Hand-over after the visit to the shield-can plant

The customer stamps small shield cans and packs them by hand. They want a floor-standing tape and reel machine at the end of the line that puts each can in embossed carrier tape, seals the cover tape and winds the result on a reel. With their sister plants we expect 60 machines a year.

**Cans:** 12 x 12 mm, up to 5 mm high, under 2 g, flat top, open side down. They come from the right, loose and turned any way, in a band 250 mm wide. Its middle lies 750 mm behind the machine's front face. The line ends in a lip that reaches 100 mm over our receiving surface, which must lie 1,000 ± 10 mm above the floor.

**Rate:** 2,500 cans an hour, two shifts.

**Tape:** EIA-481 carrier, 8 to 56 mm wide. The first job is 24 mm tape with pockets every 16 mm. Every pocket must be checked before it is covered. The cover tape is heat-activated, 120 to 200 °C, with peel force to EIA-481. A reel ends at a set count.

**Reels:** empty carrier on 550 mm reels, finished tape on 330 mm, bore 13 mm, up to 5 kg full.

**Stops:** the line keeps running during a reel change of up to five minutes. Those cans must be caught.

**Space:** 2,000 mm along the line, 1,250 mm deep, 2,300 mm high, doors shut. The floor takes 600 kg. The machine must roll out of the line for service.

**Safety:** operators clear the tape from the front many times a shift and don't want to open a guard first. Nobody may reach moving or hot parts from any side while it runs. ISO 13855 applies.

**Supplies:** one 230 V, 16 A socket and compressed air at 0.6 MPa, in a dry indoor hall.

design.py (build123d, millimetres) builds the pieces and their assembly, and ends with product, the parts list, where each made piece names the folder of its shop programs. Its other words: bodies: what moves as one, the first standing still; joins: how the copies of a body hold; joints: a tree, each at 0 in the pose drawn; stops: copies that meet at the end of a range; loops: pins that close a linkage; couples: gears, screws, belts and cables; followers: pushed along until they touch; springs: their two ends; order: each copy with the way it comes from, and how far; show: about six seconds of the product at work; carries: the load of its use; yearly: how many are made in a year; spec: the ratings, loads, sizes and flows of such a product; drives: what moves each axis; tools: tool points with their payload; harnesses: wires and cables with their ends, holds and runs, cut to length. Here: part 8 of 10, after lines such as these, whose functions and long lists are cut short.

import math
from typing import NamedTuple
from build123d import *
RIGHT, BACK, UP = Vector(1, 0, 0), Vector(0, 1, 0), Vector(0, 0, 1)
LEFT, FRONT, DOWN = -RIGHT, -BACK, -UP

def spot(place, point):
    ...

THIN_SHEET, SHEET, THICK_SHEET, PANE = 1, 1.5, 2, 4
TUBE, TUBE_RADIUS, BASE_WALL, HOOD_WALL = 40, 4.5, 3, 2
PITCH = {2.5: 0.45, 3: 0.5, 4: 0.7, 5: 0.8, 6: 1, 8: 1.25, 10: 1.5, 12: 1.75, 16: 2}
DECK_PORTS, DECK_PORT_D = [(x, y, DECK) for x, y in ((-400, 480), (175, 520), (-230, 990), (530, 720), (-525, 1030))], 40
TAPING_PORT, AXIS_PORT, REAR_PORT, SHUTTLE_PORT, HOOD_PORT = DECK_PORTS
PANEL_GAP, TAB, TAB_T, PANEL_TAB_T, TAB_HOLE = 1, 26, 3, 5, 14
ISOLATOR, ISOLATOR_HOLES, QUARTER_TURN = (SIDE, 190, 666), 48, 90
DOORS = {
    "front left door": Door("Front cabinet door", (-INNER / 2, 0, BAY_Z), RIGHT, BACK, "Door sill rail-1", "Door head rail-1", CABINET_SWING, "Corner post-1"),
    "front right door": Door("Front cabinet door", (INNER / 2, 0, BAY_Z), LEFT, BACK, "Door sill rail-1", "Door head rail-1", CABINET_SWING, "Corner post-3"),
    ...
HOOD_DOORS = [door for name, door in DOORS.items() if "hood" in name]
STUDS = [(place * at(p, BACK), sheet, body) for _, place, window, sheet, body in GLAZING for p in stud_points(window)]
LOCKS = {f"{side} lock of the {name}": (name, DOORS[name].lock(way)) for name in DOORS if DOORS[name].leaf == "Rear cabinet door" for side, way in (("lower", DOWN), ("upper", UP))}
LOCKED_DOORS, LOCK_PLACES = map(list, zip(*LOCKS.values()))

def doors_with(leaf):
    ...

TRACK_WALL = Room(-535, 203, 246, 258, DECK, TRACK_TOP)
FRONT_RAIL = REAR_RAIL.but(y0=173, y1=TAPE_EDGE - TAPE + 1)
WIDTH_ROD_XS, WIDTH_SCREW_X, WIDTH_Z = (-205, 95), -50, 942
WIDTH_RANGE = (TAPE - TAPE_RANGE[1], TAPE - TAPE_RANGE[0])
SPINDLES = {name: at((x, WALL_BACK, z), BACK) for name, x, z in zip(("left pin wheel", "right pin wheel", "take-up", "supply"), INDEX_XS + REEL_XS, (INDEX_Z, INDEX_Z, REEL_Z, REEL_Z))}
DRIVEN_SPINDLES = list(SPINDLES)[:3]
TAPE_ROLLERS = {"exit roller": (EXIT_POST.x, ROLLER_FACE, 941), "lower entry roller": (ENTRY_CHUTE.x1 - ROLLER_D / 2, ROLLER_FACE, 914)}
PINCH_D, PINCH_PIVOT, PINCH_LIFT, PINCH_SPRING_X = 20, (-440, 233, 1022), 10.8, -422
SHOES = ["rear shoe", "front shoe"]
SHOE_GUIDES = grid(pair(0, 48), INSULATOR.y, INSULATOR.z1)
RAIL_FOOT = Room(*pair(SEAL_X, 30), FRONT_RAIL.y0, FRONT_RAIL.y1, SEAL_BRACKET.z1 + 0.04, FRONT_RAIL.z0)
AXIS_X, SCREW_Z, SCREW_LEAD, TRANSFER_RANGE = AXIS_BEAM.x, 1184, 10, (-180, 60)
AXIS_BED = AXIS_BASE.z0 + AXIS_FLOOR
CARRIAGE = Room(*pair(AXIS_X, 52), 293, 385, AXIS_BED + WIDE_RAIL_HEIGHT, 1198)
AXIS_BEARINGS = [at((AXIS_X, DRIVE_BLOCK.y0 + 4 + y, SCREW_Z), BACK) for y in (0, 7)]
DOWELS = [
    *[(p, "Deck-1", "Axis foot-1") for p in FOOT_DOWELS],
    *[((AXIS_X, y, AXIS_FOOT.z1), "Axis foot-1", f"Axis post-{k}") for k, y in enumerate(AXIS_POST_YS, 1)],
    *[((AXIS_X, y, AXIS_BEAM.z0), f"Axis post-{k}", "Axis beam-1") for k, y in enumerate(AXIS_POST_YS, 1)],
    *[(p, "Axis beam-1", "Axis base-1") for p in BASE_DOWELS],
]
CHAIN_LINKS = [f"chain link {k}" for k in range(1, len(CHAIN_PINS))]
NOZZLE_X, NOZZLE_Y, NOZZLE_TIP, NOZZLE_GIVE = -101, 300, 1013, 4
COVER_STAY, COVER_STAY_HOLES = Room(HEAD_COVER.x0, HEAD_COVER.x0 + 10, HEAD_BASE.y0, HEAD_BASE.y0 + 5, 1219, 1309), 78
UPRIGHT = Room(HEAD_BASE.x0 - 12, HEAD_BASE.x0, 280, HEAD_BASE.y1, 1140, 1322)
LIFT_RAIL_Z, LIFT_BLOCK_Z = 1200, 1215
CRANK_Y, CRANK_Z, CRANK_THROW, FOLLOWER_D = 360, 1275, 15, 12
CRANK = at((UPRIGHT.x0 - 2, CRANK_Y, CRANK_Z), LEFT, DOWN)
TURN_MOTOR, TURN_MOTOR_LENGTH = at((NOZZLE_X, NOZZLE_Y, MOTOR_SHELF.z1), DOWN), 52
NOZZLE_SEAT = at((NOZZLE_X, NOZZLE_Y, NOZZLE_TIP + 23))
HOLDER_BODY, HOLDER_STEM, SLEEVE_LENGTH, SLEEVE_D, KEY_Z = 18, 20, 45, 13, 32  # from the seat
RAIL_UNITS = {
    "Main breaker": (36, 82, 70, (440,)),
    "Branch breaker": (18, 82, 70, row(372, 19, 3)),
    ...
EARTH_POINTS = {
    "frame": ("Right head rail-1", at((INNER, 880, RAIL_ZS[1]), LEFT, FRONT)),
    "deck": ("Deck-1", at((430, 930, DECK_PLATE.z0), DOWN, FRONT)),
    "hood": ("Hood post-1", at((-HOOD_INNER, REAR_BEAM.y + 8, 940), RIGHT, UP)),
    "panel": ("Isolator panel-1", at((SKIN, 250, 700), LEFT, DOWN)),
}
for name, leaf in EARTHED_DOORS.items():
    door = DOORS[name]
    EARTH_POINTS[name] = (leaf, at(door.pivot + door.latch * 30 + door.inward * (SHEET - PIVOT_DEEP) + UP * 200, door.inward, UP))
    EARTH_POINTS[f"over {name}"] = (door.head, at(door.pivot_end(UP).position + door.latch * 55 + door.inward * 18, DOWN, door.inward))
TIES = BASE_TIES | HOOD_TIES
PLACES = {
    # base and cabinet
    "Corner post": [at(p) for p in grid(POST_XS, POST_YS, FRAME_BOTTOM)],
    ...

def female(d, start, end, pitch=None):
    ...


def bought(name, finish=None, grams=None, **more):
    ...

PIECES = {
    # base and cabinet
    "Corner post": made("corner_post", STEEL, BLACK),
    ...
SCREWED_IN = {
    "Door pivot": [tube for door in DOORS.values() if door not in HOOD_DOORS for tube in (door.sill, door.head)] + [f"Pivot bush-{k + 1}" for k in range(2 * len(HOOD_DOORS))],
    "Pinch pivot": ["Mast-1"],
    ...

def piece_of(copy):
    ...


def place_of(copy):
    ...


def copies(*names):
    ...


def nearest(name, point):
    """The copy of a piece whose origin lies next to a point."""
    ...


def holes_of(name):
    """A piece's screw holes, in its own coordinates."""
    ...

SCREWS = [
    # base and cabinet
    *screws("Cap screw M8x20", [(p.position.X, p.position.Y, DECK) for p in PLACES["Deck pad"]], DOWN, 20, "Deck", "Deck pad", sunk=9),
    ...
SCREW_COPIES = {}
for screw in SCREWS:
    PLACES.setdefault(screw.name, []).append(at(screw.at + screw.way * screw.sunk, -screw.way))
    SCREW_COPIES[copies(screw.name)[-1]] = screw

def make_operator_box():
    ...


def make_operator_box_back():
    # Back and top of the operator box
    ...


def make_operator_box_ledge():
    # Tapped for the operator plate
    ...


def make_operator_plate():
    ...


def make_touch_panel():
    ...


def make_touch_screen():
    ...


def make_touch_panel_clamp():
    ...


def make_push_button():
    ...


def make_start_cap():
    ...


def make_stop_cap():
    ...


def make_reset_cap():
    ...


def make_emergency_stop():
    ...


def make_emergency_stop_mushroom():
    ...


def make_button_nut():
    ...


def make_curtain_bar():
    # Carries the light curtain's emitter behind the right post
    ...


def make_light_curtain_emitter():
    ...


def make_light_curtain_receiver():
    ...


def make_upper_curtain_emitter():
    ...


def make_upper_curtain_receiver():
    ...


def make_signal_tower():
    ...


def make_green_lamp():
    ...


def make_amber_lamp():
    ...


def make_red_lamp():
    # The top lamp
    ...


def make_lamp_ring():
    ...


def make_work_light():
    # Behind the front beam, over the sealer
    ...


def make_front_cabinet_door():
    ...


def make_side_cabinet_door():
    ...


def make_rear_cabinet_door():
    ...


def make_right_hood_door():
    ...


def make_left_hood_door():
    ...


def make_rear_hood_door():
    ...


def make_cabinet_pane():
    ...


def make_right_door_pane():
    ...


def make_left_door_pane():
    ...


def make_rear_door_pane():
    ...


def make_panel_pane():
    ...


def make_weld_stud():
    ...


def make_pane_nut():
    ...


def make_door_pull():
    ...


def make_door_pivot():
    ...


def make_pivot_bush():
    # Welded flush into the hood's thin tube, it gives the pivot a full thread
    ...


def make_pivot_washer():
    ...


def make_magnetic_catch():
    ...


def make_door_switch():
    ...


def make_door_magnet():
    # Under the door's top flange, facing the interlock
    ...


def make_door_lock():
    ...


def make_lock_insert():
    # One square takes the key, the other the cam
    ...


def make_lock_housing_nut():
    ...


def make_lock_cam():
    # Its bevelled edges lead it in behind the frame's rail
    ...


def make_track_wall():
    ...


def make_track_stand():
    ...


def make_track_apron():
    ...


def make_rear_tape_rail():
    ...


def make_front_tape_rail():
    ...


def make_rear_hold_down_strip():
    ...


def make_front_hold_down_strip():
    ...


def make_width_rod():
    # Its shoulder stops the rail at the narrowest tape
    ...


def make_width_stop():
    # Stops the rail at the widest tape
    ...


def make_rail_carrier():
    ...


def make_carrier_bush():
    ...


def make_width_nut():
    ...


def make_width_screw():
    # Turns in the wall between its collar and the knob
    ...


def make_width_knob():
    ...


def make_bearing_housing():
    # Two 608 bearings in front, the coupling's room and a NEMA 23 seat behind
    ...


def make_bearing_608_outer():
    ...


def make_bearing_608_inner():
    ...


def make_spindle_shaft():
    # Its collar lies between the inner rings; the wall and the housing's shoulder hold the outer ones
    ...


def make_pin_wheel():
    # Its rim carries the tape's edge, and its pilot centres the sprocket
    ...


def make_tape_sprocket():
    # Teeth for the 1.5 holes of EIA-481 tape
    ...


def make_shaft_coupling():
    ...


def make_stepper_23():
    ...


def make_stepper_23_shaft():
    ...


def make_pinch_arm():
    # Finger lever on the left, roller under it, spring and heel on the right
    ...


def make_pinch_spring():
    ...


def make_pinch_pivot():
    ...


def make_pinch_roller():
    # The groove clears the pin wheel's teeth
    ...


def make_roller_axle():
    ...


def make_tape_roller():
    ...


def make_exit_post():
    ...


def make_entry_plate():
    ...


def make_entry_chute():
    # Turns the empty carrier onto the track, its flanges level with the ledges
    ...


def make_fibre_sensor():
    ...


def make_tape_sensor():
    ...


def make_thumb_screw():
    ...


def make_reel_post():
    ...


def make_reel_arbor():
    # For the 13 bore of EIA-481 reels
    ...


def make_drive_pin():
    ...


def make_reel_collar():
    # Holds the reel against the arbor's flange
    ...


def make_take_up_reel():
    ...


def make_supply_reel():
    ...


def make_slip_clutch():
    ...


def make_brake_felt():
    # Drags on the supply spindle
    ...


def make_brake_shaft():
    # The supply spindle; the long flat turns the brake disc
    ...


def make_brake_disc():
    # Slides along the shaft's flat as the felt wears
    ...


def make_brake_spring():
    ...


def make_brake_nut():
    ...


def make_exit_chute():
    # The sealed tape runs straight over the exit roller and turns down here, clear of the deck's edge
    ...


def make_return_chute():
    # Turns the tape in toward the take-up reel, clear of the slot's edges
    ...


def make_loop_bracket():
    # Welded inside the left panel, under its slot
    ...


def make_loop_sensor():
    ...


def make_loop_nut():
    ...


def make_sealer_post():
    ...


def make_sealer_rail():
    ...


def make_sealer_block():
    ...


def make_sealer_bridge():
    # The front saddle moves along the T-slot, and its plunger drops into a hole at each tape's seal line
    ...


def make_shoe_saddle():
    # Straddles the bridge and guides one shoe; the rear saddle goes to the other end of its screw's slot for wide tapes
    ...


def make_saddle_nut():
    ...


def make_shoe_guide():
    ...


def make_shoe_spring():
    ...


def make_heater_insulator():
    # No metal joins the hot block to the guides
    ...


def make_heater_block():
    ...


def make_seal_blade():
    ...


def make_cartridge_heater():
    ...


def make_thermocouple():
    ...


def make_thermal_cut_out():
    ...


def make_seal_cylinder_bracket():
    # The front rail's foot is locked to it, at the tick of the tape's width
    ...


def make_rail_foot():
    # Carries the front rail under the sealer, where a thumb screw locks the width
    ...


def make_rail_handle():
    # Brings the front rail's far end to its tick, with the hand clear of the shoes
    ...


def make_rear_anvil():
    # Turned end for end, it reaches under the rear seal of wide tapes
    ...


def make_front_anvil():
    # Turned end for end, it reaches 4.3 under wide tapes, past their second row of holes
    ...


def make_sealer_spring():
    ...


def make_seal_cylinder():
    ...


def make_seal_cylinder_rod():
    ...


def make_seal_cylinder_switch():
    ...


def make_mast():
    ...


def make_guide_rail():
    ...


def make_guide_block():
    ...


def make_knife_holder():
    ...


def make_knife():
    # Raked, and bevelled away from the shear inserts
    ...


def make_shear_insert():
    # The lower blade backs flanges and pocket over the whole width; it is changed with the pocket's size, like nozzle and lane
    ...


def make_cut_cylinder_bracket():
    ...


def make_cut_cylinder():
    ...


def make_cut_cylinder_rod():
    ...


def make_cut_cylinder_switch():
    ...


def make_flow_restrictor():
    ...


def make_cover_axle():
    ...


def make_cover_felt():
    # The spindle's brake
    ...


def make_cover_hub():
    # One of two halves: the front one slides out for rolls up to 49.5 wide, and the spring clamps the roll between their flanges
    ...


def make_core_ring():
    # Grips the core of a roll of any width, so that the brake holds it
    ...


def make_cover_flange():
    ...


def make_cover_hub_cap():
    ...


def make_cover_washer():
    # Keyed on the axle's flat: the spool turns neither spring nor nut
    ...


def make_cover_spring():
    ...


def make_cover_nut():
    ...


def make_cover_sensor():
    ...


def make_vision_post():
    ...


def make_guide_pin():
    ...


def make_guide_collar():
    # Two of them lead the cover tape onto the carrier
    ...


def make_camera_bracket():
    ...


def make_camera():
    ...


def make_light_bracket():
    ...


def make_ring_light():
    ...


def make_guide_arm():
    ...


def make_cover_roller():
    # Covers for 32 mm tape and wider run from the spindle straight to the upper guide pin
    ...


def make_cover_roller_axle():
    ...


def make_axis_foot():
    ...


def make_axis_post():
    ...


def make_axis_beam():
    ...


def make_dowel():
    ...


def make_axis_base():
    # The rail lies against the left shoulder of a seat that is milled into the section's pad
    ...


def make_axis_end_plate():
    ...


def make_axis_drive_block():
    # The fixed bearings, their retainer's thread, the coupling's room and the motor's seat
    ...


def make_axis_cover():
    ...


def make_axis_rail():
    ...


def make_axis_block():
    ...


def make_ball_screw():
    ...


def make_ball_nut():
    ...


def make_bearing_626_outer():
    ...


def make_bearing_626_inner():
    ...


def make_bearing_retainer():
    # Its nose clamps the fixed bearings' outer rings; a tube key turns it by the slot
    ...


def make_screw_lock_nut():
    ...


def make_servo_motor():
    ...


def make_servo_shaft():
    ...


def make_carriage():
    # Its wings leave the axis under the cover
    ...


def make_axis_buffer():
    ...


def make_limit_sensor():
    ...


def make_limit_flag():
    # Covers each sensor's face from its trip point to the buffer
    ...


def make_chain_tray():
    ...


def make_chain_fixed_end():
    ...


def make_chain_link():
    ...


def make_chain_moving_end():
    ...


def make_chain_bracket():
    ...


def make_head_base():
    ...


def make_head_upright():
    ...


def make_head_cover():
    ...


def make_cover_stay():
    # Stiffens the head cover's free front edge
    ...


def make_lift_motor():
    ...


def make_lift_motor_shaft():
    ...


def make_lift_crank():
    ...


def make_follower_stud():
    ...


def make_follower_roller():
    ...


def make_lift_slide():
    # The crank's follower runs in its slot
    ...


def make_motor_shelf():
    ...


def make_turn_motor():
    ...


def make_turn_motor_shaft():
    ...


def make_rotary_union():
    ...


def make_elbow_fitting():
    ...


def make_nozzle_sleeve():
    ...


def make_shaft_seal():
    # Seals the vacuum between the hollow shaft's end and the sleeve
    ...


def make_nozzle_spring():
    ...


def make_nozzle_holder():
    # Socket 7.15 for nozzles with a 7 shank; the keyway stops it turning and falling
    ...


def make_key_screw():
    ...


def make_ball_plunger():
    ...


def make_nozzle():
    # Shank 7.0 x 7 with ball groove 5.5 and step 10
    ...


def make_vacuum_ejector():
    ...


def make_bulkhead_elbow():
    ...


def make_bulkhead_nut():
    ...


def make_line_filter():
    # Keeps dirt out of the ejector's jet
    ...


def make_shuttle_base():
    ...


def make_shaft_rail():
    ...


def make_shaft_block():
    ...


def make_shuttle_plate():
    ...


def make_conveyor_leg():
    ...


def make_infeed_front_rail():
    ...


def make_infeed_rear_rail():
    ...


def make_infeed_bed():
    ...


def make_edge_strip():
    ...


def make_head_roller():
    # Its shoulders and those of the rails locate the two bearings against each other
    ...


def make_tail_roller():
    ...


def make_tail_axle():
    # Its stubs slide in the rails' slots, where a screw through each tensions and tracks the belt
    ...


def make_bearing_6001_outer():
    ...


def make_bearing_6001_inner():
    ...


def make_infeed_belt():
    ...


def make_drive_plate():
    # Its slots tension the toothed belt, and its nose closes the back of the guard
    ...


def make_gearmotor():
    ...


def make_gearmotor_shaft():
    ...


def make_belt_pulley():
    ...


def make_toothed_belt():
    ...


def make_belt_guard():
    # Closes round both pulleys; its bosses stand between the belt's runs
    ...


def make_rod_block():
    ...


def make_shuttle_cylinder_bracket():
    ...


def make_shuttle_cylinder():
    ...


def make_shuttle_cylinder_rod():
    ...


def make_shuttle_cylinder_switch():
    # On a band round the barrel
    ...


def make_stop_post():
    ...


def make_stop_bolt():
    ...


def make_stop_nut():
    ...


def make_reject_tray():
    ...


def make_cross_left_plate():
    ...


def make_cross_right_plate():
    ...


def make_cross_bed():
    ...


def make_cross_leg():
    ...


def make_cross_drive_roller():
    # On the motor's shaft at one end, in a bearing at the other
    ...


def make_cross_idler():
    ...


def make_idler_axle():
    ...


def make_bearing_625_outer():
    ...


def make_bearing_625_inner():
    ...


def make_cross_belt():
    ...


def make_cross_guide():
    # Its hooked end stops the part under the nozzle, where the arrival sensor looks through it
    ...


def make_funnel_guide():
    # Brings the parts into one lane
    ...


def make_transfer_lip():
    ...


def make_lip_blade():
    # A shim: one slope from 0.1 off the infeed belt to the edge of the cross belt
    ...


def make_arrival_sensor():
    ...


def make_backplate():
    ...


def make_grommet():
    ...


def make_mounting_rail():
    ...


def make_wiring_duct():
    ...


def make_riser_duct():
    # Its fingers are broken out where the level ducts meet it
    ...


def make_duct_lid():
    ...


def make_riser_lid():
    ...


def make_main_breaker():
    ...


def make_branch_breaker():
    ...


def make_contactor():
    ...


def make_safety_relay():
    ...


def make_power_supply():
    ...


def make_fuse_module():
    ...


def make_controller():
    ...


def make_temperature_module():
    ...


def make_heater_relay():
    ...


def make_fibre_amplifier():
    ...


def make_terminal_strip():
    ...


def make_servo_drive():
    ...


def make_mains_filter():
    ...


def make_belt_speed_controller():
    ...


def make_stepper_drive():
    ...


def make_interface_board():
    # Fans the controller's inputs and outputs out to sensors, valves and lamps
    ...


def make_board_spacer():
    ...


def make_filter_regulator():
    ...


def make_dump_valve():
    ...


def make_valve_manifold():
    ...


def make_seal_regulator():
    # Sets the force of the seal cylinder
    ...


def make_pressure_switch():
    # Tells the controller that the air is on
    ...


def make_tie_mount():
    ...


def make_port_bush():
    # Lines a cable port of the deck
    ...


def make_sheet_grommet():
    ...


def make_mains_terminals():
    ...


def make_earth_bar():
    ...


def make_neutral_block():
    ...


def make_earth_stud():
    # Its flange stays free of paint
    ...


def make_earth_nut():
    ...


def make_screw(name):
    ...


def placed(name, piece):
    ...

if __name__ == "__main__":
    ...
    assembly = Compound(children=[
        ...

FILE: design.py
        *placed("Operator box", make_operator_box()),  # Operator box
        *placed("Operator box back", make_operator_box_back()),  # Operator box back
        *placed("Operator box ledge", make_operator_box_ledge()),  # Operator box ledge
        *placed("Operator plate", make_operator_plate()),  # Operator plate
        *placed("Touch panel", make_touch_panel()),  # Touch panel
        *placed("Touch screen", make_touch_screen()),  # Touch screen
        *placed("Touch panel clamp", make_touch_panel_clamp()),  # Touch panel clamp
        *placed("Push button", make_push_button()),  # Push button
        *placed("Start cap", make_start_cap()),  # Start cap
        *placed("Stop cap", make_stop_cap()),  # Stop cap
        *placed("Reset cap", make_reset_cap()),  # Reset cap
        *placed("Emergency stop", make_emergency_stop()),  # Emergency stop
        *placed("Emergency stop mushroom", make_emergency_stop_mushroom()),  # Emergency stop mushroom
        *placed("Button nut", make_button_nut()),  # Button nut
        *placed("Curtain bar", make_curtain_bar()),  # Curtain bar
        *placed("Light curtain emitter", make_light_curtain_emitter()),  # Light curtain emitter
        *placed("Light curtain receiver", make_light_curtain_receiver()),  # Light curtain receiver
        *placed("Upper curtain emitter", make_upper_curtain_emitter()),  # Upper curtain emitter
        *placed("Upper curtain receiver", make_upper_curtain_receiver()),  # Upper curtain receiver
        *placed("Signal tower", make_signal_tower()),  # Signal tower
        *placed("Green lamp", make_green_lamp()),  # Green lamp
        *placed("Amber lamp", make_amber_lamp()),  # Amber lamp
        *placed("Red lamp", make_red_lamp()),  # Red lamp
        *placed("Lamp ring", make_lamp_ring()),  # Lamp ring
        *placed("Work light", make_work_light()),  # Work light
        *placed("Front cabinet door", make_front_cabinet_door()),  # Front cabinet door
        *placed("Side cabinet door", make_side_cabinet_door()),  # Side cabinet door
        *placed("Rear cabinet door", make_rear_cabinet_door()),  # Rear cabinet door
        *placed("Right hood door", make_right_hood_door()),  # Right hood door
        *placed("Left hood door", make_left_hood_door()),  # Left hood door
        *placed("Rear hood door", make_rear_hood_door()),  # Rear hood door
        *placed("Cabinet pane", make_cabinet_pane()),  # Cabinet pane
        *placed("Right door pane", make_right_door_pane()),  # Right door pane
        *placed("Left door pane", make_left_door_pane()),  # Left door pane
        *placed("Rear door pane", make_rear_door_pane()),  # Rear door pane
        *placed("Panel pane", make_panel_pane()),  # Panel pane
        *placed("Weld stud", make_weld_stud()),  # Weld stud
        *placed("Pane nut", make_pane_nut()),  # Pane nut
        *placed("Door pull", make_door_pull()),  # Door pull
        *placed("Door pivot", make_door_pivot()),  # Door pivot
        *placed("Pivot bush", make_pivot_bush()),  # Pivot bush
        *placed("Pivot washer", make_pivot_washer()),  # Pivot washer
        *placed("Magnetic catch", make_magnetic_catch()),  # Magnetic catch
        *placed("Door switch", make_door_switch()),  # Door switch
        *placed("Door magnet", make_door_magnet()),  # Door magnet
        *placed("Door lock", make_door_lock()),  # Door lock
        *placed("Lock insert", make_lock_insert()),  # Lock insert
        *placed("Lock housing nut", make_lock_housing_nut()),  # Lock housing nut
        *placed("Lock cam", make_lock_cam()),  # Lock cam
        *placed("Track wall", make_track_wall()),  # Track wall
        *placed("Track stand", make_track_stand()),  # Track stand
        *placed("Track apron", make_track_apron()),  # Track apron
        *placed("Rear tape rail", make_rear_tape_rail()),  # Rear tape rail
        *placed("Front tape rail", make_front_tape_rail()),  # Front tape rail
        *placed("Rear hold-down strip", make_rear_hold_down_strip()),  # Rear hold-down strip
        *placed("Front hold-down strip", make_front_hold_down_strip()),  # Front hold-down strip
        *placed("Width rod", make_width_rod()),  # Width rod
        *placed("Width stop", make_width_stop()),  # Width stop
        *placed("Rail carrier", make_rail_carrier()),  # Rail carrier
        *placed("Carrier bush", make_carrier_bush()),  # Carrier bush
        *placed("Width nut", make_width_nut()),  # Width nut
        *placed("Width screw", make_width_screw()),  # Width screw
        *placed("Width knob", make_width_knob()),  # Width knob
        *placed("Bearing housing", make_bearing_housing()),  # Bearing housing
        *placed("Bearing 608 outer", make_bearing_608_outer()),  # Bearing 608 outer
        *placed("Bearing 608 inner", make_bearing_608_inner()),  # Bearing 608 inner
        *placed("Spindle shaft", make_spindle_shaft()),  # Spindle shaft
        *placed("Pin wheel", make_pin_wheel()),  # Pin wheel
        *placed("Tape sprocket", make_tape_sprocket()),  # Tape sprocket
        *placed("Shaft coupling", make_shaft_coupling()),  # Shaft coupling
        *placed("Stepper 23", make_stepper_23()),  # Stepper 23
        *placed("Stepper 23 shaft", make_stepper_23_shaft()),  # Stepper 23 shaft
        *placed("Pinch arm", make_pinch_arm()),  # Pinch arm
        *placed("Pinch spring", make_pinch_spring()),  # Pinch spring
        *placed("Pinch pivot", make_pinch_pivot()),  # Pinch pivot
        *placed("Pinch roller", make_pinch_roller()),  # Pinch roller
        *placed("Roller axle", make_roller_axle()),  # Roller axle
        *placed("Tape roller", make_tape_roller()),  # Tape roller
        *placed("Exit post", make_exit_post()),  # Exit post
        *placed("Entry plate", make_entry_plate()),  # Entry plate
        *placed("Entry chute", make_entry_chute()),  # Entry chute
        *placed("Fibre sensor", make_fibre_sensor()),  # Fibre sensor
        *placed("Tape sensor", make_tape_sensor()),  # Tape sensor
        *placed("Thumb screw", make_thumb_screw()),  # Thumb screw
        *placed("Reel post", make_reel_post()),  # Reel post
        *placed("Reel arbor", make_reel_arbor()),  # Reel arbor
        *placed("Drive pin", make_drive_pin()),  # Drive pin
        *placed("Reel collar", make_reel_collar()),  # Reel collar
        *placed("Take-up reel", make_take_up_reel()),  # Take-up reel
        *placed("Supply reel", make_supply_reel()),  # Supply reel
        *placed("Slip clutch", make_slip_clutch()),  # Slip clutch
        *placed("Brake felt", make_brake_felt()),  # Brake felt
        *placed("Brake shaft", make_brake_shaft()),  # Brake shaft
        *placed("Brake disc", make_brake_disc()),  # Brake disc
        *placed("Brake spring", make_brake_spring()),  # Brake spring
        *placed("Brake nut", make_brake_nut()),  # Brake nut
        *placed("Return chute", make_return_chute()),  # Return chute
        *placed("Exit chute", make_exit_chute()),  # Exit chute
        *placed("Loop bracket", make_loop_bracket()),  # Loop bracket
        *placed("Loop sensor", make_loop_sensor()),  # Loop sensor
        *placed("Loop nut", make_loop_nut()),  # Loop nut
        *placed("Sealer post", make_sealer_post()),  # Sealer post
        *placed("Sealer rail", make_sealer_rail()),  # Sealer rail
        *placed("Sealer block", make_sealer_block()),  # Sealer block
        *placed("Sealer bridge", make_sealer_bridge()),  # Sealer bridge
        *placed("Shoe saddle", make_shoe_saddle()),  # Shoe saddle
        *placed("Saddle nut", make_saddle_nut()),  # Saddle nut
        *placed("Shoe guide", make_shoe_guide()),  # Shoe guide
        *placed("Shoe spring", make_shoe_spring()),  # Shoe spring
        *placed("Heater insulator", make_heater_insulator()),  # Heater insulator
        *placed("Heater block", make_heater_block()),  # Heater block
        *placed("Seal blade", make_seal_blade()),  # Seal blade
        *placed("Cartridge heater", make_cartridge_heater()),  # Cartridge heater
        *placed("Thermocouple", make_thermocouple()),  # Thermocouple
        *placed("Thermal cut-out", make_thermal_cut_out()),  # Thermal cut-out
        *placed("Seal cylinder bracket", make_seal_cylinder_bracket()),  # Seal cylinder bracket
        *placed("Rail foot", make_rail_foot()),  # Rail foot
        *placed("Rail handle", make_rail_handle()),  # Rail handle

        *placed("Rear anvil", make_rear_anvil()),  # Rear anvil
        *placed("Front anvil", make_front_anvil()),  # Front anvil
        *placed("Sealer spring", make_sealer_spring()),  # Sealer spring
        *placed("Seal cylinder", make_seal_cylinder()),  # Seal cylinder
        *placed("Seal cylinder rod", make_seal_cylinder_rod()),  # Seal cylinder rod
        *placed("Seal cylinder switch", make_seal_cylinder_switch()),  # Seal cylinder switch
        *placed("Mast", make_mast()),  # Mast
        *placed("Guide rail", make_guide_rail()),  # Guide rail
        *placed("Guide block", make_guide_block()),  # Guide block
        *placed("Knife holder", make_knife_holder()),  # Knife holder
        *placed("Knife", make_knife()),  # Knife
        *placed("Shear insert", make_shear_insert()),  # Shear insert
        *placed("Cut cylinder bracket", make_cut_cylinder_bracket()),  # Cut cylinder bracket
        *placed("Cut cylinder", make_cut_cylinder()),  # Cut cylinder
        *placed("Cut cylinder rod", make_cut_cylinder_rod()),  # Cut cylinder rod
        *placed("Cut cylinder switch", make_cut_cylinder_switch()),  # Cut cylinder switch
        *placed("Flow restrictor", make_flow_restrictor()),  # Flow restrictor
        *placed("Cover axle", make_cover_axle()),  # Cover axle
        *placed("Cover felt", make_cover_felt()),  # Cover felt
        *placed("Cover hub", make_cover_hub()),  # Cover hub
        *placed("Core ring", make_core_ring()),  # Core ring
        *placed("Cover flange", make_cover_flange()),  # Cover flange
        *placed("Cover hub cap", make_cover_hub_cap()),  # Cover hub cap
        *placed("Cover washer", make_cover_washer()),  # Cover washer
        *placed("Cover spring", make_cover_spring()),  # Cover spring
        *placed("Cover nut", make_cover_nut()),  # Cover nut
        *placed("Cover sensor", make_cover_sensor()),  # Cover sensor
        *placed("Vision post", make_vision_post()),  # Vision post
        *placed("Guide pin", make_guide_pin()),  # Guide pin
        *placed("Guide collar", make_guide_collar()),  # Guide collar
        *placed("Camera bracket", make_camera_bracket()),  # Camera bracket
        *placed("Camera", make_camera()),  # Camera
        *placed("Light bracket", make_light_bracket()),  # Light bracket
        *placed("Ring light", make_ring_light()),  # Ring light
        *placed("Guide arm", make_guide_arm()),  # Guide arm
        *placed("Cover roller", make_cover_roller()),  # Cover roller
        *placed("Cover roller axle", make_cover_roller_axle()),  # Cover roller axle
        *placed("Axis foot", make_axis_foot()),  # Axis foot
        *placed("Axis post", make_axis_post()),  # Axis post
        *placed("Axis beam", make_axis_beam()),  # Axis beam
        *placed("Dowel", make_dowel()),  # Dowel
        *placed("Axis base", make_axis_base()),  # Axis base
        *placed("Axis end plate", make_axis_end_plate()),  # Axis end plate
        *placed("Axis drive block", make_axis_drive_block()),  # Axis drive block
        *placed("Axis cover", make_axis_cover()),  # Axis cover
        *placed("Axis rail", make_axis_rail()),  # Axis rail
        *placed("Axis block", make_axis_block()),  # Axis block
        *placed("Ball screw", make_ball_screw()),  # Ball screw
        *placed("Ball nut", make_ball_nut()),  # Ball nut
        *placed("Bearing 626 outer", make_bearing_626_outer()),  # Bearing 626 outer
        *placed("Bearing 626 inner", make_bearing_626_inner()),  # Bearing 626 inner
        *placed("Bearing retainer", make_bearing_retainer()),  # Bearing retainer
        *placed("Screw lock nut", make_screw_lock_nut()),  # Screw lock nut
        *placed("Servo motor", make_servo_motor()),  # Servo motor
        *placed("Servo shaft", make_servo_shaft()),  # Servo shaft
        *placed("Carriage", make_carriage()),  # Carriage
        *placed("Axis buffer", make_axis_buffer()),  # Axis buffer
        *placed("Limit sensor", make_limit_sensor()),  # Limit sensor
        *placed("Limit flag", make_limit_flag()),  # Limit flag
        *placed("Chain tray", make_chain_tray()),  # Chain tray
        *placed("Chain fixed end", make_chain_fixed_end()),  # Chain fixed end
        *placed("Chain link", make_chain_link()),  # Chain link
        *placed("Chain moving end", make_chain_moving_end()),  # Chain moving end
        *placed("Chain bracket", make_chain_bracket()),  # Chain bracket
        *placed("Head base", make_head_base()),  # Head base
        *placed("Head upright", make_head_upright()),  # Head upright
        *placed("Head cover", make_head_cover()),  # Head cover
        *placed("Cover stay", make_cover_stay()),  # Cover stay
        *placed("Lift motor", make_lift_motor()),  # Lift motor
        *placed("Lift motor shaft", make_lift_motor_shaft()),  # Lift motor shaft
        *placed("Lift crank", make_lift_crank()),  # Lift crank
        *placed("Follower stud", make_follower_stud()),  # Follower stud
        *placed("Follower roller", make_follower_roller()),  # Follower roller
        *placed("Lift slide", make_lift_slide()),  # Lift slide
        *placed("Motor shelf", make_motor_shelf()),  # Motor shelf
        *placed("Turn motor", make_turn_motor()),  # Turn motor
        *placed("Turn motor shaft", make_turn_motor_shaft()),  # Turn motor shaft
        *placed("Rotary union", make_rotary_union()),  # Rotary union
        *placed("Elbow fitting", make_elbow_fitting()),  # Elbow fitting
        *placed("Nozzle sleeve", make_nozzle_sleeve()),  # Nozzle sleeve
        *placed("Shaft seal", make_shaft_seal()),  # Shaft seal
        *placed("Nozzle spring", make_nozzle_spring()),  # Nozzle spring
        *placed("Nozzle holder", make_nozzle_holder()),  # Nozzle holder
        *placed("Key screw", make_key_screw()),  # Key screw
        *placed("Ball plunger", make_ball_plunger()),  # Ball plunger
        *placed("Nozzle", make_nozzle()),  # Nozzle
        *placed("Vacuum ejector", make_vacuum_ejector()),  # Vacuum ejector
        *placed("Bulkhead elbow", make_bulkhead_elbow()),  # Bulkhead elbow
        *placed("Bulkhead nut", make_bulkhead_nut()),  # Bulkhead nut
        *placed("Line filter", make_line_filter()),  # Line filter
        *placed("Shuttle base", make_shuttle_base()),  # Shuttle base
        *placed("Shaft rail", make_shaft_rail()),  # Shaft rail
        *placed("Shaft block", make_shaft_block()),  # Shaft block
        *placed("Shuttle plate", make_shuttle_plate()),  # Shuttle plate
        *placed("Conveyor leg", make_conveyor_leg()),  # Conveyor leg
        *placed("Infeed front rail", make_infeed_front_rail()),  # Infeed front rail
        *placed("Infeed rear rail", make_infeed_rear_rail()),  # Infeed rear rail
        *placed("Infeed bed", make_infeed_bed()),  # Infeed bed
        *placed("Edge strip", make_edge_strip()),  # Edge strip
        *placed("Head roller", make_head_roller()),  # Head roller
        *placed("Tail roller", make_tail_roller()),  # Tail roller
        *placed("Tail axle", make_tail_axle()),  # Tail axle
        *placed("Bearing 6001 outer", make_bearing_6001_outer()),  # Bearing 6001 outer
        *placed("Bearing 6001 inner", make_bearing_6001_inner()),  # Bearing 6001 inner
        *placed("Infeed belt", make_infeed_belt()),  # Infeed belt
        *placed("Drive plate", make_drive_plate()),  # Drive plate
        *placed("Gearmotor", make_gearmotor()),  # Gearmotor
        *placed("Gearmotor shaft", make_gearmotor_shaft()),  # Gearmotor shaft
        *placed("Belt pulley", make_belt_pulley()),  # Belt pulley
        *placed("Toothed belt", make_toothed_belt()),  # Toothed belt
        *placed("Belt guard", make_belt_guard()),  # Belt guard
        *placed("Rod block", make_rod_block()),  # Rod block
        *placed("Shuttle cylinder bracket", make_shuttle_cylinder_bracket()),  # Shuttle cylinder bracket
        *placed("Shuttle cylinder", make_shuttle_cylinder()),  # Shuttle cylinder
        *placed("Shuttle cylinder rod", make_shuttle_cylinder_rod()),  # Shuttle cylinder rod
        *placed("Shuttle cylinder switch", make_shuttle_cylinder_switch()),  # Shuttle cylinder switch
        *placed("Stop post", make_stop_post()),  # Stop post
        *placed("Stop bolt", make_stop_bolt()),  # Stop bolt
        *placed("Stop nut", make_stop_nut()),  # Stop nut
        *placed("Reject tray", make_reject_tray()),  # Reject tray
        *placed("Cross left plate", make_cross_left_plate()),  # Cross left plate
        *placed("Cross right plate", make_cross_right_plate()),  # Cross right plate
        *placed("Cross bed", make_cross_bed()),  # Cross bed
        *placed("Cross leg", make_cross_leg()),  # Cross leg
        *placed("Cross drive roller", make_cross_drive_roller()),  # Cross drive roller
        *placed("Cross idler", make_cross_idler()),  # Cross idler
        *placed("Idler axle", make_idler_axle()),  # Idler axle
        *placed("Bearing 625 outer", make_bearing_625_outer()),  # Bearing 625 outer
        *placed("Bearing 625 inner", make_bearing_625_inner()),  # Bearing 625 inner
        *placed("Cross belt", make_cross_belt()),  # Cross belt
        *placed("Cross guide", make_cross_guide()),  # Cross guide
        *placed("Funnel guide", make_funnel_guide()),  # Funnel guide
        *placed("Transfer lip", make_transfer_lip()),  # Transfer lip
        *placed("Lip blade", make_lip_blade()),  # Lip blade
        *placed("Arrival sensor", make_arrival_sensor()),  # Arrival sensor
        *placed("Backplate", make_backplate()),  # Backplate
        *placed("Grommet", make_grommet()),  # Grommet
        *placed("Mounting rail", make_mounting_rail()),  # Mounting rail
        *placed("Wiring duct", make_wiring_duct()),  # Wiring duct
        *placed("Riser duct", make_riser_duct()),  # Riser duct
        *placed("Duct lid", make_duct_lid()),  # Duct lid
        *placed("Riser lid", make_riser_lid()),  # Riser lid
        *placed("Main breaker", make_main_breaker()),  # Main breaker
        *placed("Branch breaker", make_branch_breaker()),  # Branch breaker
        *placed("Contactor", make_contactor()),  # Contactor
        *placed("Safety relay", make_safety_relay()),  # Safety relay
        *placed("Power supply", make_power_supply()),  # Power supply
        *placed("Fuse module", make_fuse_module()),  # Fuse module
        *placed("Controller", make_controller()),  # Controller
        *placed("Temperature module", make_temperature_module()),  # Temperature module
        *placed("Heater relay", make_heater_relay()),  # Heater relay
        *placed("Fibre amplifier", make_fibre_amplifier()),  # Fibre amplifier
        *placed("Terminal strip", make_terminal_strip()),  # Terminal strip
        *placed("Servo drive", make_servo_drive()),  # Servo drive
        *placed("Mains filter", make_mains_filter()),  # Mains filter
        *placed("Belt speed controller", make_belt_speed_controller()),  # Belt speed controller
        *placed("Stepper drive", make_stepper_drive()),  # Stepper drive
        *placed("Interface board", make_interface_board()),  # Interface board
        *placed("Board spacer", make_board_spacer()),  # Board spacer
        *placed("Filter regulator", make_filter_regulator()),  # Filter regulator
        *placed("Dump valve", make_dump_valve()),  # Dump valve
        *placed("Valve manifold", make_valve_manifold()),  # Valve manifold
        *placed("Seal regulator", make_seal_regulator()),  # Seal regulator
        *placed("Pressure switch", make_pressure_switch()),  # Pressure switch
        *placed("Tie mount", make_tie_mount()),  # Tie mount
        *placed("Port bush", make_port_bush()),  # Port bush
        *placed("Sheet grommet", make_sheet_grommet()),  # Sheet grommet
        *placed("Mains terminals", make_mains_terminals()),  # Mains terminals
        *placed("Earth bar", make_earth_bar()),  # Earth bar
        *placed("Neutral block", make_neutral_block()),  # Neutral block
        *placed("Earth stud", make_earth_stud()),  # Earth stud
        *placed("Earth nut", make_earth_nut()),  # Earth nut
        *placed("Button screw M3x5", make_screw("Button screw M3x5")),  # Button screw M3x5
        *placed("Button screw M3x6", make_screw("Button screw M3x6")),  # Button screw M3x6
        *placed("Button screw M3x8", make_screw("Button screw M3x8")),  # Button screw M3x8
        *placed("Button screw M4x6", make_screw("Button screw M4x6")),  # Button screw M4x6
        *placed("Button screw M4x8", make_screw("Button screw M4x8")),  # Button screw M4x8
        *placed("Button screw M4x20", make_screw("Button screw M4x20")),  # Button screw M4x20
        *placed("Button screw M4x30", make_screw("Button screw M4x30")),  # Button screw M4x30
        *placed("Button screw M5x12", make_screw("Button screw M5x12")),  # Button screw M5x12
        *placed("Button screw M5x20", make_screw("Button screw M5x20")),  # Button screw M5x20
        *placed("Button screw with thread lock M3x5", make_screw("Button screw with thread lock M3x5")),  # Button screw with thread lock M3x5
        *placed("Button screw with thread lock M3x6", make_screw("Button screw with thread lock M3x6")),  # Button screw with thread lock M3x6
        *placed("Button screw with thread lock M4x8", make_screw("Button screw with thread lock M4x8")),  # Button screw with thread lock M4x8
        *placed("Cap screw M2.5x12", make_screw("Cap screw M2.5x12")),  # Cap screw M2.5x12
        *placed("Cap screw M3x8", make_screw("Cap screw M3x8")),  # Cap screw M3x8
        *placed("Cap screw M3x10", make_screw("Cap screw M3x10")),  # Cap screw M3x10
        *placed("Cap screw M3x12", make_screw("Cap screw M3x12")),  # Cap screw M3x12
        *placed("Cap screw M3x16", make_screw("Cap screw M3x16")),  # Cap screw M3x16
        *placed("Cap screw M3x20", make_screw("Cap screw M3x20")),  # Cap screw M3x20
        *placed("Cap screw M4x10", make_screw("Cap screw M4x10")),  # Cap screw M4x10
        *placed("Cap screw M4x12", make_screw("Cap screw M4x12")),  # Cap screw M4x12
        *placed("Cap screw M4x16", make_screw("Cap screw M4x16")),  # Cap screw M4x16
        *placed("Cap screw M4x20", make_screw("Cap screw M4x20")),  # Cap screw M4x20
        *placed("Cap screw M4x25", make_screw("Cap screw M4x25")),  # Cap screw M4x25
        *placed("Cap screw M4x30", make_screw("Cap screw M4x30")),  # Cap screw M4x30
        *placed("Cap screw M4x35", make_screw("Cap screw M4x35")),  # Cap screw M4x35
        *placed("Cap screw M5x16", make_screw("Cap screw M5x16")),  # Cap screw M5x16
        *placed("Cap screw M5x20", make_screw("Cap screw M5x20")),  # Cap screw M5x20
        *placed("Cap screw M5x35", make_screw("Cap screw M5x35")),  # Cap screw M5x35
        *placed("Cap screw M6x12", make_screw("Cap screw M6x12")),  # Cap screw M6x12
        *placed("Cap screw M6x16", make_screw("Cap screw M6x16")),  # Cap screw M6x16
        *placed("Cap screw M6x20", make_screw("Cap screw M6x20")),  # Cap screw M6x20
        *placed("Cap screw M6x25", make_screw("Cap screw M6x25")),  # Cap screw M6x25
        *placed("Cap screw M8x20", make_screw("Cap screw M8x20")),  # Cap screw M8x20
        *placed("Cap screw M8x25", make_screw("Cap screw M8x25")),  # Cap screw M8x25
        *placed("Cap screw with thread lock M3x8", make_screw("Cap screw with thread lock M3x8")),  # Cap screw with thread lock M3x8
        *placed("Cap screw with thread lock M6x12", make_screw("Cap screw with thread lock M6x12")),  # Cap screw with thread lock M6x12
        *placed("Countersunk screw M3x6", make_screw("Countersunk screw M3x6")),  # Countersunk screw M3x6
        *placed("Countersunk screw M3x10", make_screw("Countersunk screw M3x10")),  # Countersunk screw M3x10
        *placed("Countersunk screw M3x12", make_screw("Countersunk screw M3x12")),  # Countersunk screw M3x12
        *placed("Panel screw M4x8", make_screw("Panel screw M4x8")),  # Panel screw M4x8
        *placed("Set screw M2.5x4", make_screw("Set screw M2.5x4")),  # Set screw M2.5x4
        *placed("Set screw M3x3", make_screw("Set screw M3x3")),  # Set screw M3x3
        *placed("Set screw M4x6", make_screw("Set screw M4x6")),  # Set screw M4x6
        *placed("Set screw M4x10", make_screw("Set screw M4x10")),  # Set screw M4x10
    ])


# ---------------------------------------------------------------- product: threads and bodies

STANDARDS = {"Cap": "ISO4762", "Button": "ISO7380", "Panel": "ISO7380", "Countersunk": "ISO10642", "Set": "ISO4026"}
for name in {screw.name: None for screw in SCREWS}:
    PIECES[name] = bought(f"{STANDARDS[name.split()[0]]} {name.split()[-1]}", "blackened steel" if name.startswith("Panel") else "stainless steel")


# a thread in a tube or a sheet ends with its wall
TAPPED_WALLS = {
    **dict.fromkeys(("Door sill rail", "Door head rail", "Right sill rail", "Right head rail", "Reel rail", "Plate rail"), BASE_WALL),
    **dict.fromkeys(("Curtain mullion", "Hood mullion", "Front hood beam", "Right hood beam", "Left hood beam", "Rear hood beam"), HOOD_WALL),
    **dict.fromkeys(("Hood right side", "Chain tray", "Head cover", "Right hood door", "Left hood door", "Rear hood door"), SHEET),
    **dict.fromkeys(("Window ledge", "Operator box ledge"), TAB_T),
    **dict.fromkeys(("Backplate", "Chain bracket", "Return chute"), THICK_SHEET),
    "Cover stay": COVER_STAY.y1 - COVER_STAY.y0,
}


def list_thread(name, thread):
    if name in TAPPED_WALLS:
        start = Vector(thread["from"])
        thread["to"] = tuple(start + (Vector(thread["to"]) - start).normalized() * TAPPED_WALLS[name])
    listed = PIECES[name].setdefault("threads", [])
    if not any((Vector(t["from"]) - Vector(thread["from"])).length < 0.1 and not t["male"] for t in listed):
        listed.append(thread)


for name in {piece_of(screw.into): None for screw in SCREWS}:
    for hole in (h for h in holes_of(name) if h.kind == "tapped"):
        list_thread(name, female(hole.d, hole.at, hole.at + hole.way * hole.depth))
for name, hosts in SCREWED_IN.items():
    own = PIECES[name]["threads"][0]
    for place, host in zip(PLACES[name], hosts):
        seen = place_of(host).inverse() * place
        list_thread(piece_of(host), female(own["d"], spot(seen, own["from"]), spot(seen, own["to"]), own["pitch"]))

# each button's cap and its housing
BUTTONS = {f"{side} {cap.lower()} button": (f"{cap} cap-{k}", nearest("Push button", place_of(f"{cap} cap-{k}").position)) for k, side in enumerate(("front", "side"), 1) for cap in ("Start", "Stop", "Reset")}
BUTTONS["emergency stop"] = ("Emergency stop mushroom-1", "Emergency stop-1")

# the body that carries a piece, or one for each of its copies; all others stand on the frame
CARRIED = {
    "Isolator knob": "isolator knob",
    "Front cabinet door": doors_with("Front cabinet door"),
    "Side cabinet door": doors_with("Side cabinet door"),
    "Rear cabinet door": doors_with("Rear cabinet door"),
    "Right hood door": doors_with("Right hood door"),
    "Left hood door": doors_with("Left hood door"),
    "Rear hood door": doors_with("Rear hood door"),
    "Cabinet pane": doors_with("Front cabinet door"),
    "Right door pane": doors_with("Right hood door"),
    "Left door pane": doors_with("Left hood door"),
    "Rear door pane": doors_with("Rear hood door"),
    "Weld stud": [body for _, _, body in STUDS],
    "Pane nut": [body for _, _, body in STUDS],
    "Door pull": list(DOORS),
    "Door magnet": [name for name, door in DOORS.items() if door in HOOD_DOORS],
    "Door lock": LOCKED_DOORS,
    "Lock insert": list(LOCKS),
    "Lock housing nut": LOCKED_DOORS,
    "Lock cam": list(LOCKS),
    "Front tape rail": "front rail",
    "Front hold-down strip": "front rail",
    "Front anvil": "front rail",
    "Rail foot": "front rail",
    "Rail handle": "front rail",
    "Rail carrier": "front rail",
    "Carrier bush": "front rail",
    "Width nut": "front rail",
    "Width screw": "width screw",
    "Width knob": "width screw",
    "Bearing 608 inner": [name for name in (*SPINDLES, "ball screw") for _ in range(2)],
    "Spindle shaft": DRIVEN_SPINDLES,
    "Pin wheel": list(SPINDLES)[:2],
    "Tape sprocket": list(SPINDLES)[:2],
    "Shaft coupling": [*DRIVEN_SPINDLES[:2], "ball screw"],
    "Stepper 23 shaft": [*DRIVEN_SPINDLES, "cross drive"],
    "Pinch arm": "pinch arm",
    "Pinch roller": "pinch roller",
    "Roller axle": ["frame"] * 2 + ["pinch arm"],
    "Tape roller": list(TAPE_ROLLERS),
    "Fibre sensor": "front rail",
    "Tape sensor": "front rail",
    "Thumb screw": ["front rail", "sealer", "rail lock"],
    "Reel arbor": list(SPINDLES)[2:],
    "Drive pin": list(SPINDLES)[2:],
    "Reel collar": list(SPINDLES)[2:],
    "Take-up reel": "take-up",
    "Supply reel": "supply",
    "Slip clutch": "take-up",
    "Brake shaft": "supply",
    "Brake disc": "supply",
    "Brake spring": "supply",
    "Brake nut": "supply",
    "Sealer block": "sealer",
    "Sealer bridge": "sealer",
    "Shoe saddle": "sealer",
    "Saddle nut": "sealer",
    "Shoe guide": [shoe for shoe in SHOES for _ in SHOE_GUIDES],
    "Shoe spring": "sealer",
    "Heater insulator": SHOES,
    "Heater block": SHOES,
    "Seal blade": SHOES,
    "Cartridge heater": SHOES,
    "Thermocouple": SHOES,
    "Thermal cut-out": SHOES,
    "Seal cylinder rod": "sealer",
    "Guide rail": ["frame", "head"],
    "Guide block": ["cutter", "lift"],
    "Knife holder": "cutter",
    "Knife": "cutter",
    "Cut cylinder rod": "cutter",
    "Cover hub": "cover spindle",
    "Cover flange": "cover spindle",
    "Cover hub cap": "cover spindle",
    "Core ring": "cover spindle",
    "Cover roller": "cover roller",
    "Axis block": "head",
    "Ball screw": "ball screw",
    "Ball nut": "head",
    "Bearing 626 inner": "ball screw",
    "Screw lock nut": "ball screw",
    "Servo shaft": "ball screw",
    "Carriage": "head",
    "Limit flag": "head",
    "Chain link": CHAIN_LINKS,
    "Chain moving end": "head",
    "Chain bracket": "head",
    "Head base": "head",
    "Head upright": "head",
    "Head cover": "head",
    "Cover stay": "head",
    "Lift motor": "head",
    "Lift motor shaft": "crank",
    "Lift crank": "crank",
    "Follower stud": "crank",
    "Follower roller": "crank",
    "Lift slide": "lift",
    "Motor shelf": "lift",
    "Turn motor": "lift",
    "Turn motor shaft": "nozzle spindle",
    "Rotary union": "lift",
    "Elbow fitting": "lift",
    "Nozzle sleeve": "nozzle spindle",
    "Shaft seal": "nozzle spindle",
    "Nozzle spring": "nozzle spindle",
    "Nozzle holder": "nozzle",
    "Key screw": "nozzle spindle",
    "Ball plunger": ["nozzle", "sealer"],
    "Nozzle": "nozzle",
    "Vacuum ejector": "head",
    "Bulkhead elbow": "head",
    "Bulkhead nut": "head",
    "Line filter": "head",
    "Shaft block": "shuttle",
    "Shuttle plate": "shuttle",
    "Conveyor leg": "shuttle",
    "Infeed front rail": "shuttle",
    "Infeed rear rail": "shuttle",
    "Infeed bed": "shuttle",
    "Edge strip": "shuttle",
    "Head roller": "head roller",
    "Tail roller": "tail roller",
    "Tail axle": "shuttle",
    "Bearing 6001 outer": ["shuttle"] * 2 + ["tail roller"] * 2,
    "Bearing 6001 inner": ["head roller"] * 2 + ["shuttle"] * 2,
    "Infeed belt": "shuttle",
    "Drive plate": "shuttle",
    "Gearmotor": "shuttle",
    "Gearmotor shaft": "infeed drive",
    "Belt pulley": ["infeed drive", "head roller"],
    "Toothed belt": "shuttle",
    "Belt guard": "shuttle",
    "Rod block": "shuttle",
    "Shuttle cylinder rod": "shuttle",
    "Cross drive roller": "cross drive",
    "Cross idler": "cross idler",
    "Bearing 625 outer": ["cross idler"] * 2 + ["frame"],
    "Bearing 625 inner": ["frame"] * 2 + ["cross drive"],
    "Sheet grommet": ["frame", "head"],
}
BODY_OF = {copy: body if isinstance(body, str) else body[k] for name, body in CARRIED.items() for k, copy in enumerate(copies(name))}
BODY_OF |= {cap: name for name, (cap, _) in BUTTONS.items()}
BODY_OF |= {copy: BODY_OF.get(screw.into, "frame") for copy, screw in SCREW_COPIES.items()}
BODY_OF |= {mount: BODY_OF.get(tie.on, "frame") for mount, tie in zip(copies("Tie mount"), TIES.values())}
BODY_OF |= {copy: BODY_OF.get(earthed, "frame") for name in ("Earth stud", "Earth nut") for copy, (earthed, _) in zip(copies(name), EARTH_POINTS.values())}
BODIES = {"frame": ["Deck-1"]}
for copy, body in BODY_OF.items():
    BODIES.setdefault(body, []).append(copy)


def on_body(body, *names):
    return [copy for copy in copies(*names) if BODY_OF.get(copy, "frame") == body]


# ---------------------------------------------------------------- product: joins


def each_to_nearest(name, other, how):
    return [[copy, nearest(other, place_of(copy).position), how] for copy in copies(name)]


def all_to(name, others, how):
    return [[copy, other, how] for copy in (copies(name) if name in PLACES else [name]) for other in others]


JOINS = [
    # base: MAG welds
    *all_to("Door sill rail-1", ["Corner post-1", "Corner post-3"], "weld"),
    *all_to("Door head rail-1", ["Corner post-1", "Corner post-3", "Deck pad-5", "Deck pad-7"], "weld"),
    *all_to("Door sill rail-2", ["Corner post-2", "Corner post-4"], "weld"),
    *all_to("Door head rail-2", ["Corner post-2", "Corner post-4", "Deck pad-6", "Deck pad-8"], "weld"),
    *all_to("Left rail-1", ["Corner post-1", "Corner post-2", "Reel rail-1", "Plate rail-1"], "weld"),
    *all_to("Left rail-2", ["Corner post-1", "Corner post-2", "Reel rail-2", "Plate rail-2", "Deck pad-9", "Deck pad-10"], "weld"),
    *all_to("Right sill rail", ["Corner post-3", "Corner post-4", "Reel rail-1", "Plate rail-1", *copies("Side post")], "weld"),
    *all_to("Right head rail", ["Corner post-3", "Corner post-4", "Reel rail-2", "Plate rail-2", *copies("Side post"), "Deck pad-11", "Deck pad-12"], "weld"),
    *[[post, pad_copy, "weld"] for post, pad_copy in zip(copies("Corner post"), copies("Deck pad"))],
    *each_to_nearest("Foot plate", "Corner post", "weld"),
    *all_to("Cabinet floor", [*copies("Door sill rail"), "Left rail-1", "Right sill rail-1"], "weld"),
    *[[tab, rail, "weld"] for tab, rail in zip(copies("Panel tab"), ["Right sill rail-1", "Right head rail-1"] * 4 + copies("Left rail") * 2)],
    ["Rating plate-1", "Isolator panel-1", "glue"],
    ["Loop bracket-1", "Left panel-1", "weld"],
    # hood: MAG welds in the skeleton, TIG seams and stitches on the skin
    *all_to("Right hood beam", ["Hood mullion-2", "Hood mullion-3", "Hood post-2", "Rear hood beam-1", "Hood right side-1"], "weld"),
    *all_to("Left hood beam", ["Curtain mullion-1", "Hood mullion-1", "Hood post-1", "Rear hood beam-1", "Hood left side-1"], "weld"),
    *all_to("Right hood sill", ["Hood mullion-2", "Hood mullion-3"], "weld"),
    *all_to("Left hood sill", ["Hood mullion-1", "Hood post-1"], "weld"),
    *all_to("Rear hood sill", copies("Hood post"), "weld"),
    *all_to("Rear hood jamb", ["Rear hood sill-1", "Rear hood beam-1", "Hood back-1"], "weld"),
    *all_to("Front hood sill", ["Curtain mullion-1", "Hood mullion-2", "Long rebate angle-1"], "weld"),
    *all_to("Hood right side", ["Hood mullion-2", "Hood mullion-3", "Hood post-2", *copies("Window ledge")], "weld"),
    *all_to("Hood left side", ["Curtain mullion-1", "Hood mullion-1", "Hood post-1"], "weld"),
    *all_to("Hood roof", ["Hood left side-1", "Hood right side-1"], "weld"),
    *all_to("Hood front", ["Hood left side-1", "Hood right side-1", "Hood roof-1", "Front hood beam-1", "Front hood sill-1", *copies("Short rebate angle")], "weld"),
    *all_to("Hood back", ["Hood left side-1", "Hood right side-1", "Hood roof-1", "Rear hood beam-1", "Rear hood sill-1"], "weld"),
    *all_to("Front hood beam", ["Long rebate angle-2", "Operator box-1"], "weld"),
    *all_to("Operator box", ["Operator box back-1", *copies("Operator box ledge")], "weld"),
    *[[foot, post, "weld"] for foot, post in zip(copies("Hood foot"), copies("Curtain mullion", "Hood mullion"))],
    *[[bush, tube, "weld"] for bush, tube in zip(copies("Pivot bush"), [tube for door in HOOD_DOORS for tube in (door.sill, door.head)])],
    # stud welds
    *[[stud, on_body(body, sheet)[0], "weld"] for stud, (_, sheet, body) in zip(copies("Weld stud"), STUDS)],
    *[[stud, earthed, "weld"] for stud, (earthed, _) in zip(copies("Earth stud"), EARTH_POINTS.values())],
    # bearings, dowels and bushes
    *[[outer, seat, "press"] for outer, seat in zip(copies("Bearing 608 outer"), sorted(copies("Bearing housing") * 2) + ["Axis drive block-1"] * 2)],
    *[[inner, shaft, "press"] for inner, shaft in zip(copies("Bearing 608 inner"), [shaft for shaft in copies("Spindle shaft", "Brake shaft", "Ball screw") for _ in range(2)])],
    ["Bearing 626 outer-1", "Axis end plate-1", "press"],
    ["Bearing 626 inner-1", "Ball screw-1", "press"],
    *[[dowel, lower, "press"] for dowel, (_, lower, _) in zip(copies("Dowel"), DOWELS)],
    *[[outer, seat, "press"] for outer, seat in zip(copies("Bearing 6001 outer"), ["Infeed front rail-1", "Infeed rear rail-1", "Tail roller-1", "Tail roller-1"])],
    *[[inner, shaft, "press"] for inner, shaft in zip(copies("Bearing 6001 inner"), ["Head roller-1"] * 2 + ["Tail axle-1"] * 2)],
    *[[outer, seat, "press"] for outer, seat in zip(copies("Bearing 625 outer"), ["Cross idler-1"] * 2 + ["Cross right plate-1"])],
    *[[inner, shaft, "press"] for inner, shaft in zip(copies("Bearing 625 inner"), ["Idler axle-1"] * 2 + ["Cross drive roller-1"])],
    *each_to_nearest("Carrier bush", "Rail carrier", "press"),
    *each_to_nearest("Drive pin", "Reel arbor", "press"),
    # bonded, loose and clipped
    ["Touch screen-1", "Touch panel-1", "glue"],
    ["Lip blade-1", "Transfer lip-1", "glue"],
    ["Brake felt-1", "Bearing housing-4", "glue"],
    *[[mount, tie.on, "glue"] for mount, tie in zip(copies("Tie mount"), TIES.values())],
    ["Reject tray-1", "Deck-1", "rests"],
    *[[unit, "Mounting rail-1", "snap"] for unit in copies(*RAIL_UNITS)],
    *[[lid, duct, "snap"] for lid, duct in zip(copies("Duct lid", "Riser lid"), copies("Wiring duct", "Riser duct"))],
    *all_to("Grommet", ["Backplate-1"], "snap"),
    *[[grommet, sheet, "snap"] for grommet, sheet in zip(copies("Sheet grommet"), ("Operator box-1", "Head cover-1"))],
    *[[bush, "Shuttle base-1" if port == SHUTTLE_PORT else "Deck-1", "press"] for bush, port in zip(copies("Port bush"), DECK_PORTS)],
]

# ---------------------------------------------------------------- product: joints and drives


def hinge(name, on, moves, point, axis, **more):
    return {"name": name, "type": "hinge", "on": on, "moves": moves, "at": tuple(point), "axis": tuple(axis), **more}


def slide(name, on, moves, point, axis, ends, **more):
    return {**hinge(name, on, moves, point, axis, range=ends, **more), "type": "slide"}


def stop(joint, value, moving, still):
    return {"joint": joint, "at": value, "between": [moving, still]}


def seated(copy, spring, below, above):
    return {"copy": copy, "from": [below, place_of(copy).position], "to": [above, spot(place_of(copy), (0, 0, spring.fitted))]}


def unlocked(door):
    locks = [lock for lock, (on, _) in LOCKS.items() if on == door]
    return {"after": dict.fromkeys(locks, QUARTER_TURN)} if locks else {}


def drive(joint, case, output, rated, peak, speed, **more):
    return {"joint": joint, "by": [case, output], "rated": rated, "peak": peak, "speed": speed, **more}


JOINTS = [
    slide("transfer", "frame", "head", (AXIS_X, CARRIAGE.y, AXIS_BED), BACK, TRANSFER_RANGE),
    hinge("ball screw", "frame", "ball screw", AXIS_BEARINGS[0].position, BACK),
    hinge("lift crank", "head", "crank", CRANK.position, LEFT, range=(0, 180)),
    slide("lift", "head", "lift", (UPRIGHT.x0, NOZZLE_Y, LIFT_BLOCK_Z), DOWN, (0, 2 * CRANK_THROW)),
    hinge("nozzle turn", "lift", "nozzle spindle", TURN_MOTOR.position, UP, range=(-180, 180)),
    slide("nozzle give", "nozzle spindle", "nozzle", spot(NOZZLE_SEAT, (0, 0, KEY_Z)), UP, (0, NOZZLE_GIVE)),
    *[hinge(name, "frame", name, place.position, FRONT) for name, place in SPINDLES.items()],
    {**hinge("rail lock", "front rail", "rail lock", RAIL_FOOT.foot, DOWN, range=(0, 9 * 360), pitch=PITCH[4], comes_out=True), "type": "screw"},
    hinge("width screw", "frame", "width screw", (WIDTH_SCREW_X, TRACK_WALL.y, WIDTH_Z), FRONT, range=[360 * end / PITCH[8] for end in WIDTH_RANGE], after={"rail lock": 360}),
    slide("track width", "frame", "front rail", (WIDTH_ROD_XS[0], FRONT_RAIL.y, WIDTH_Z), BACK, WIDTH_RANGE, after={"rail lock": 360}, holds_by=["Thumb screw-3", "Seal cylinder bracket-1"]),
    hinge("pinch arm", "frame", "pinch arm", PINCH_PIVOT, BACK, range=(0, PINCH_LIFT)),
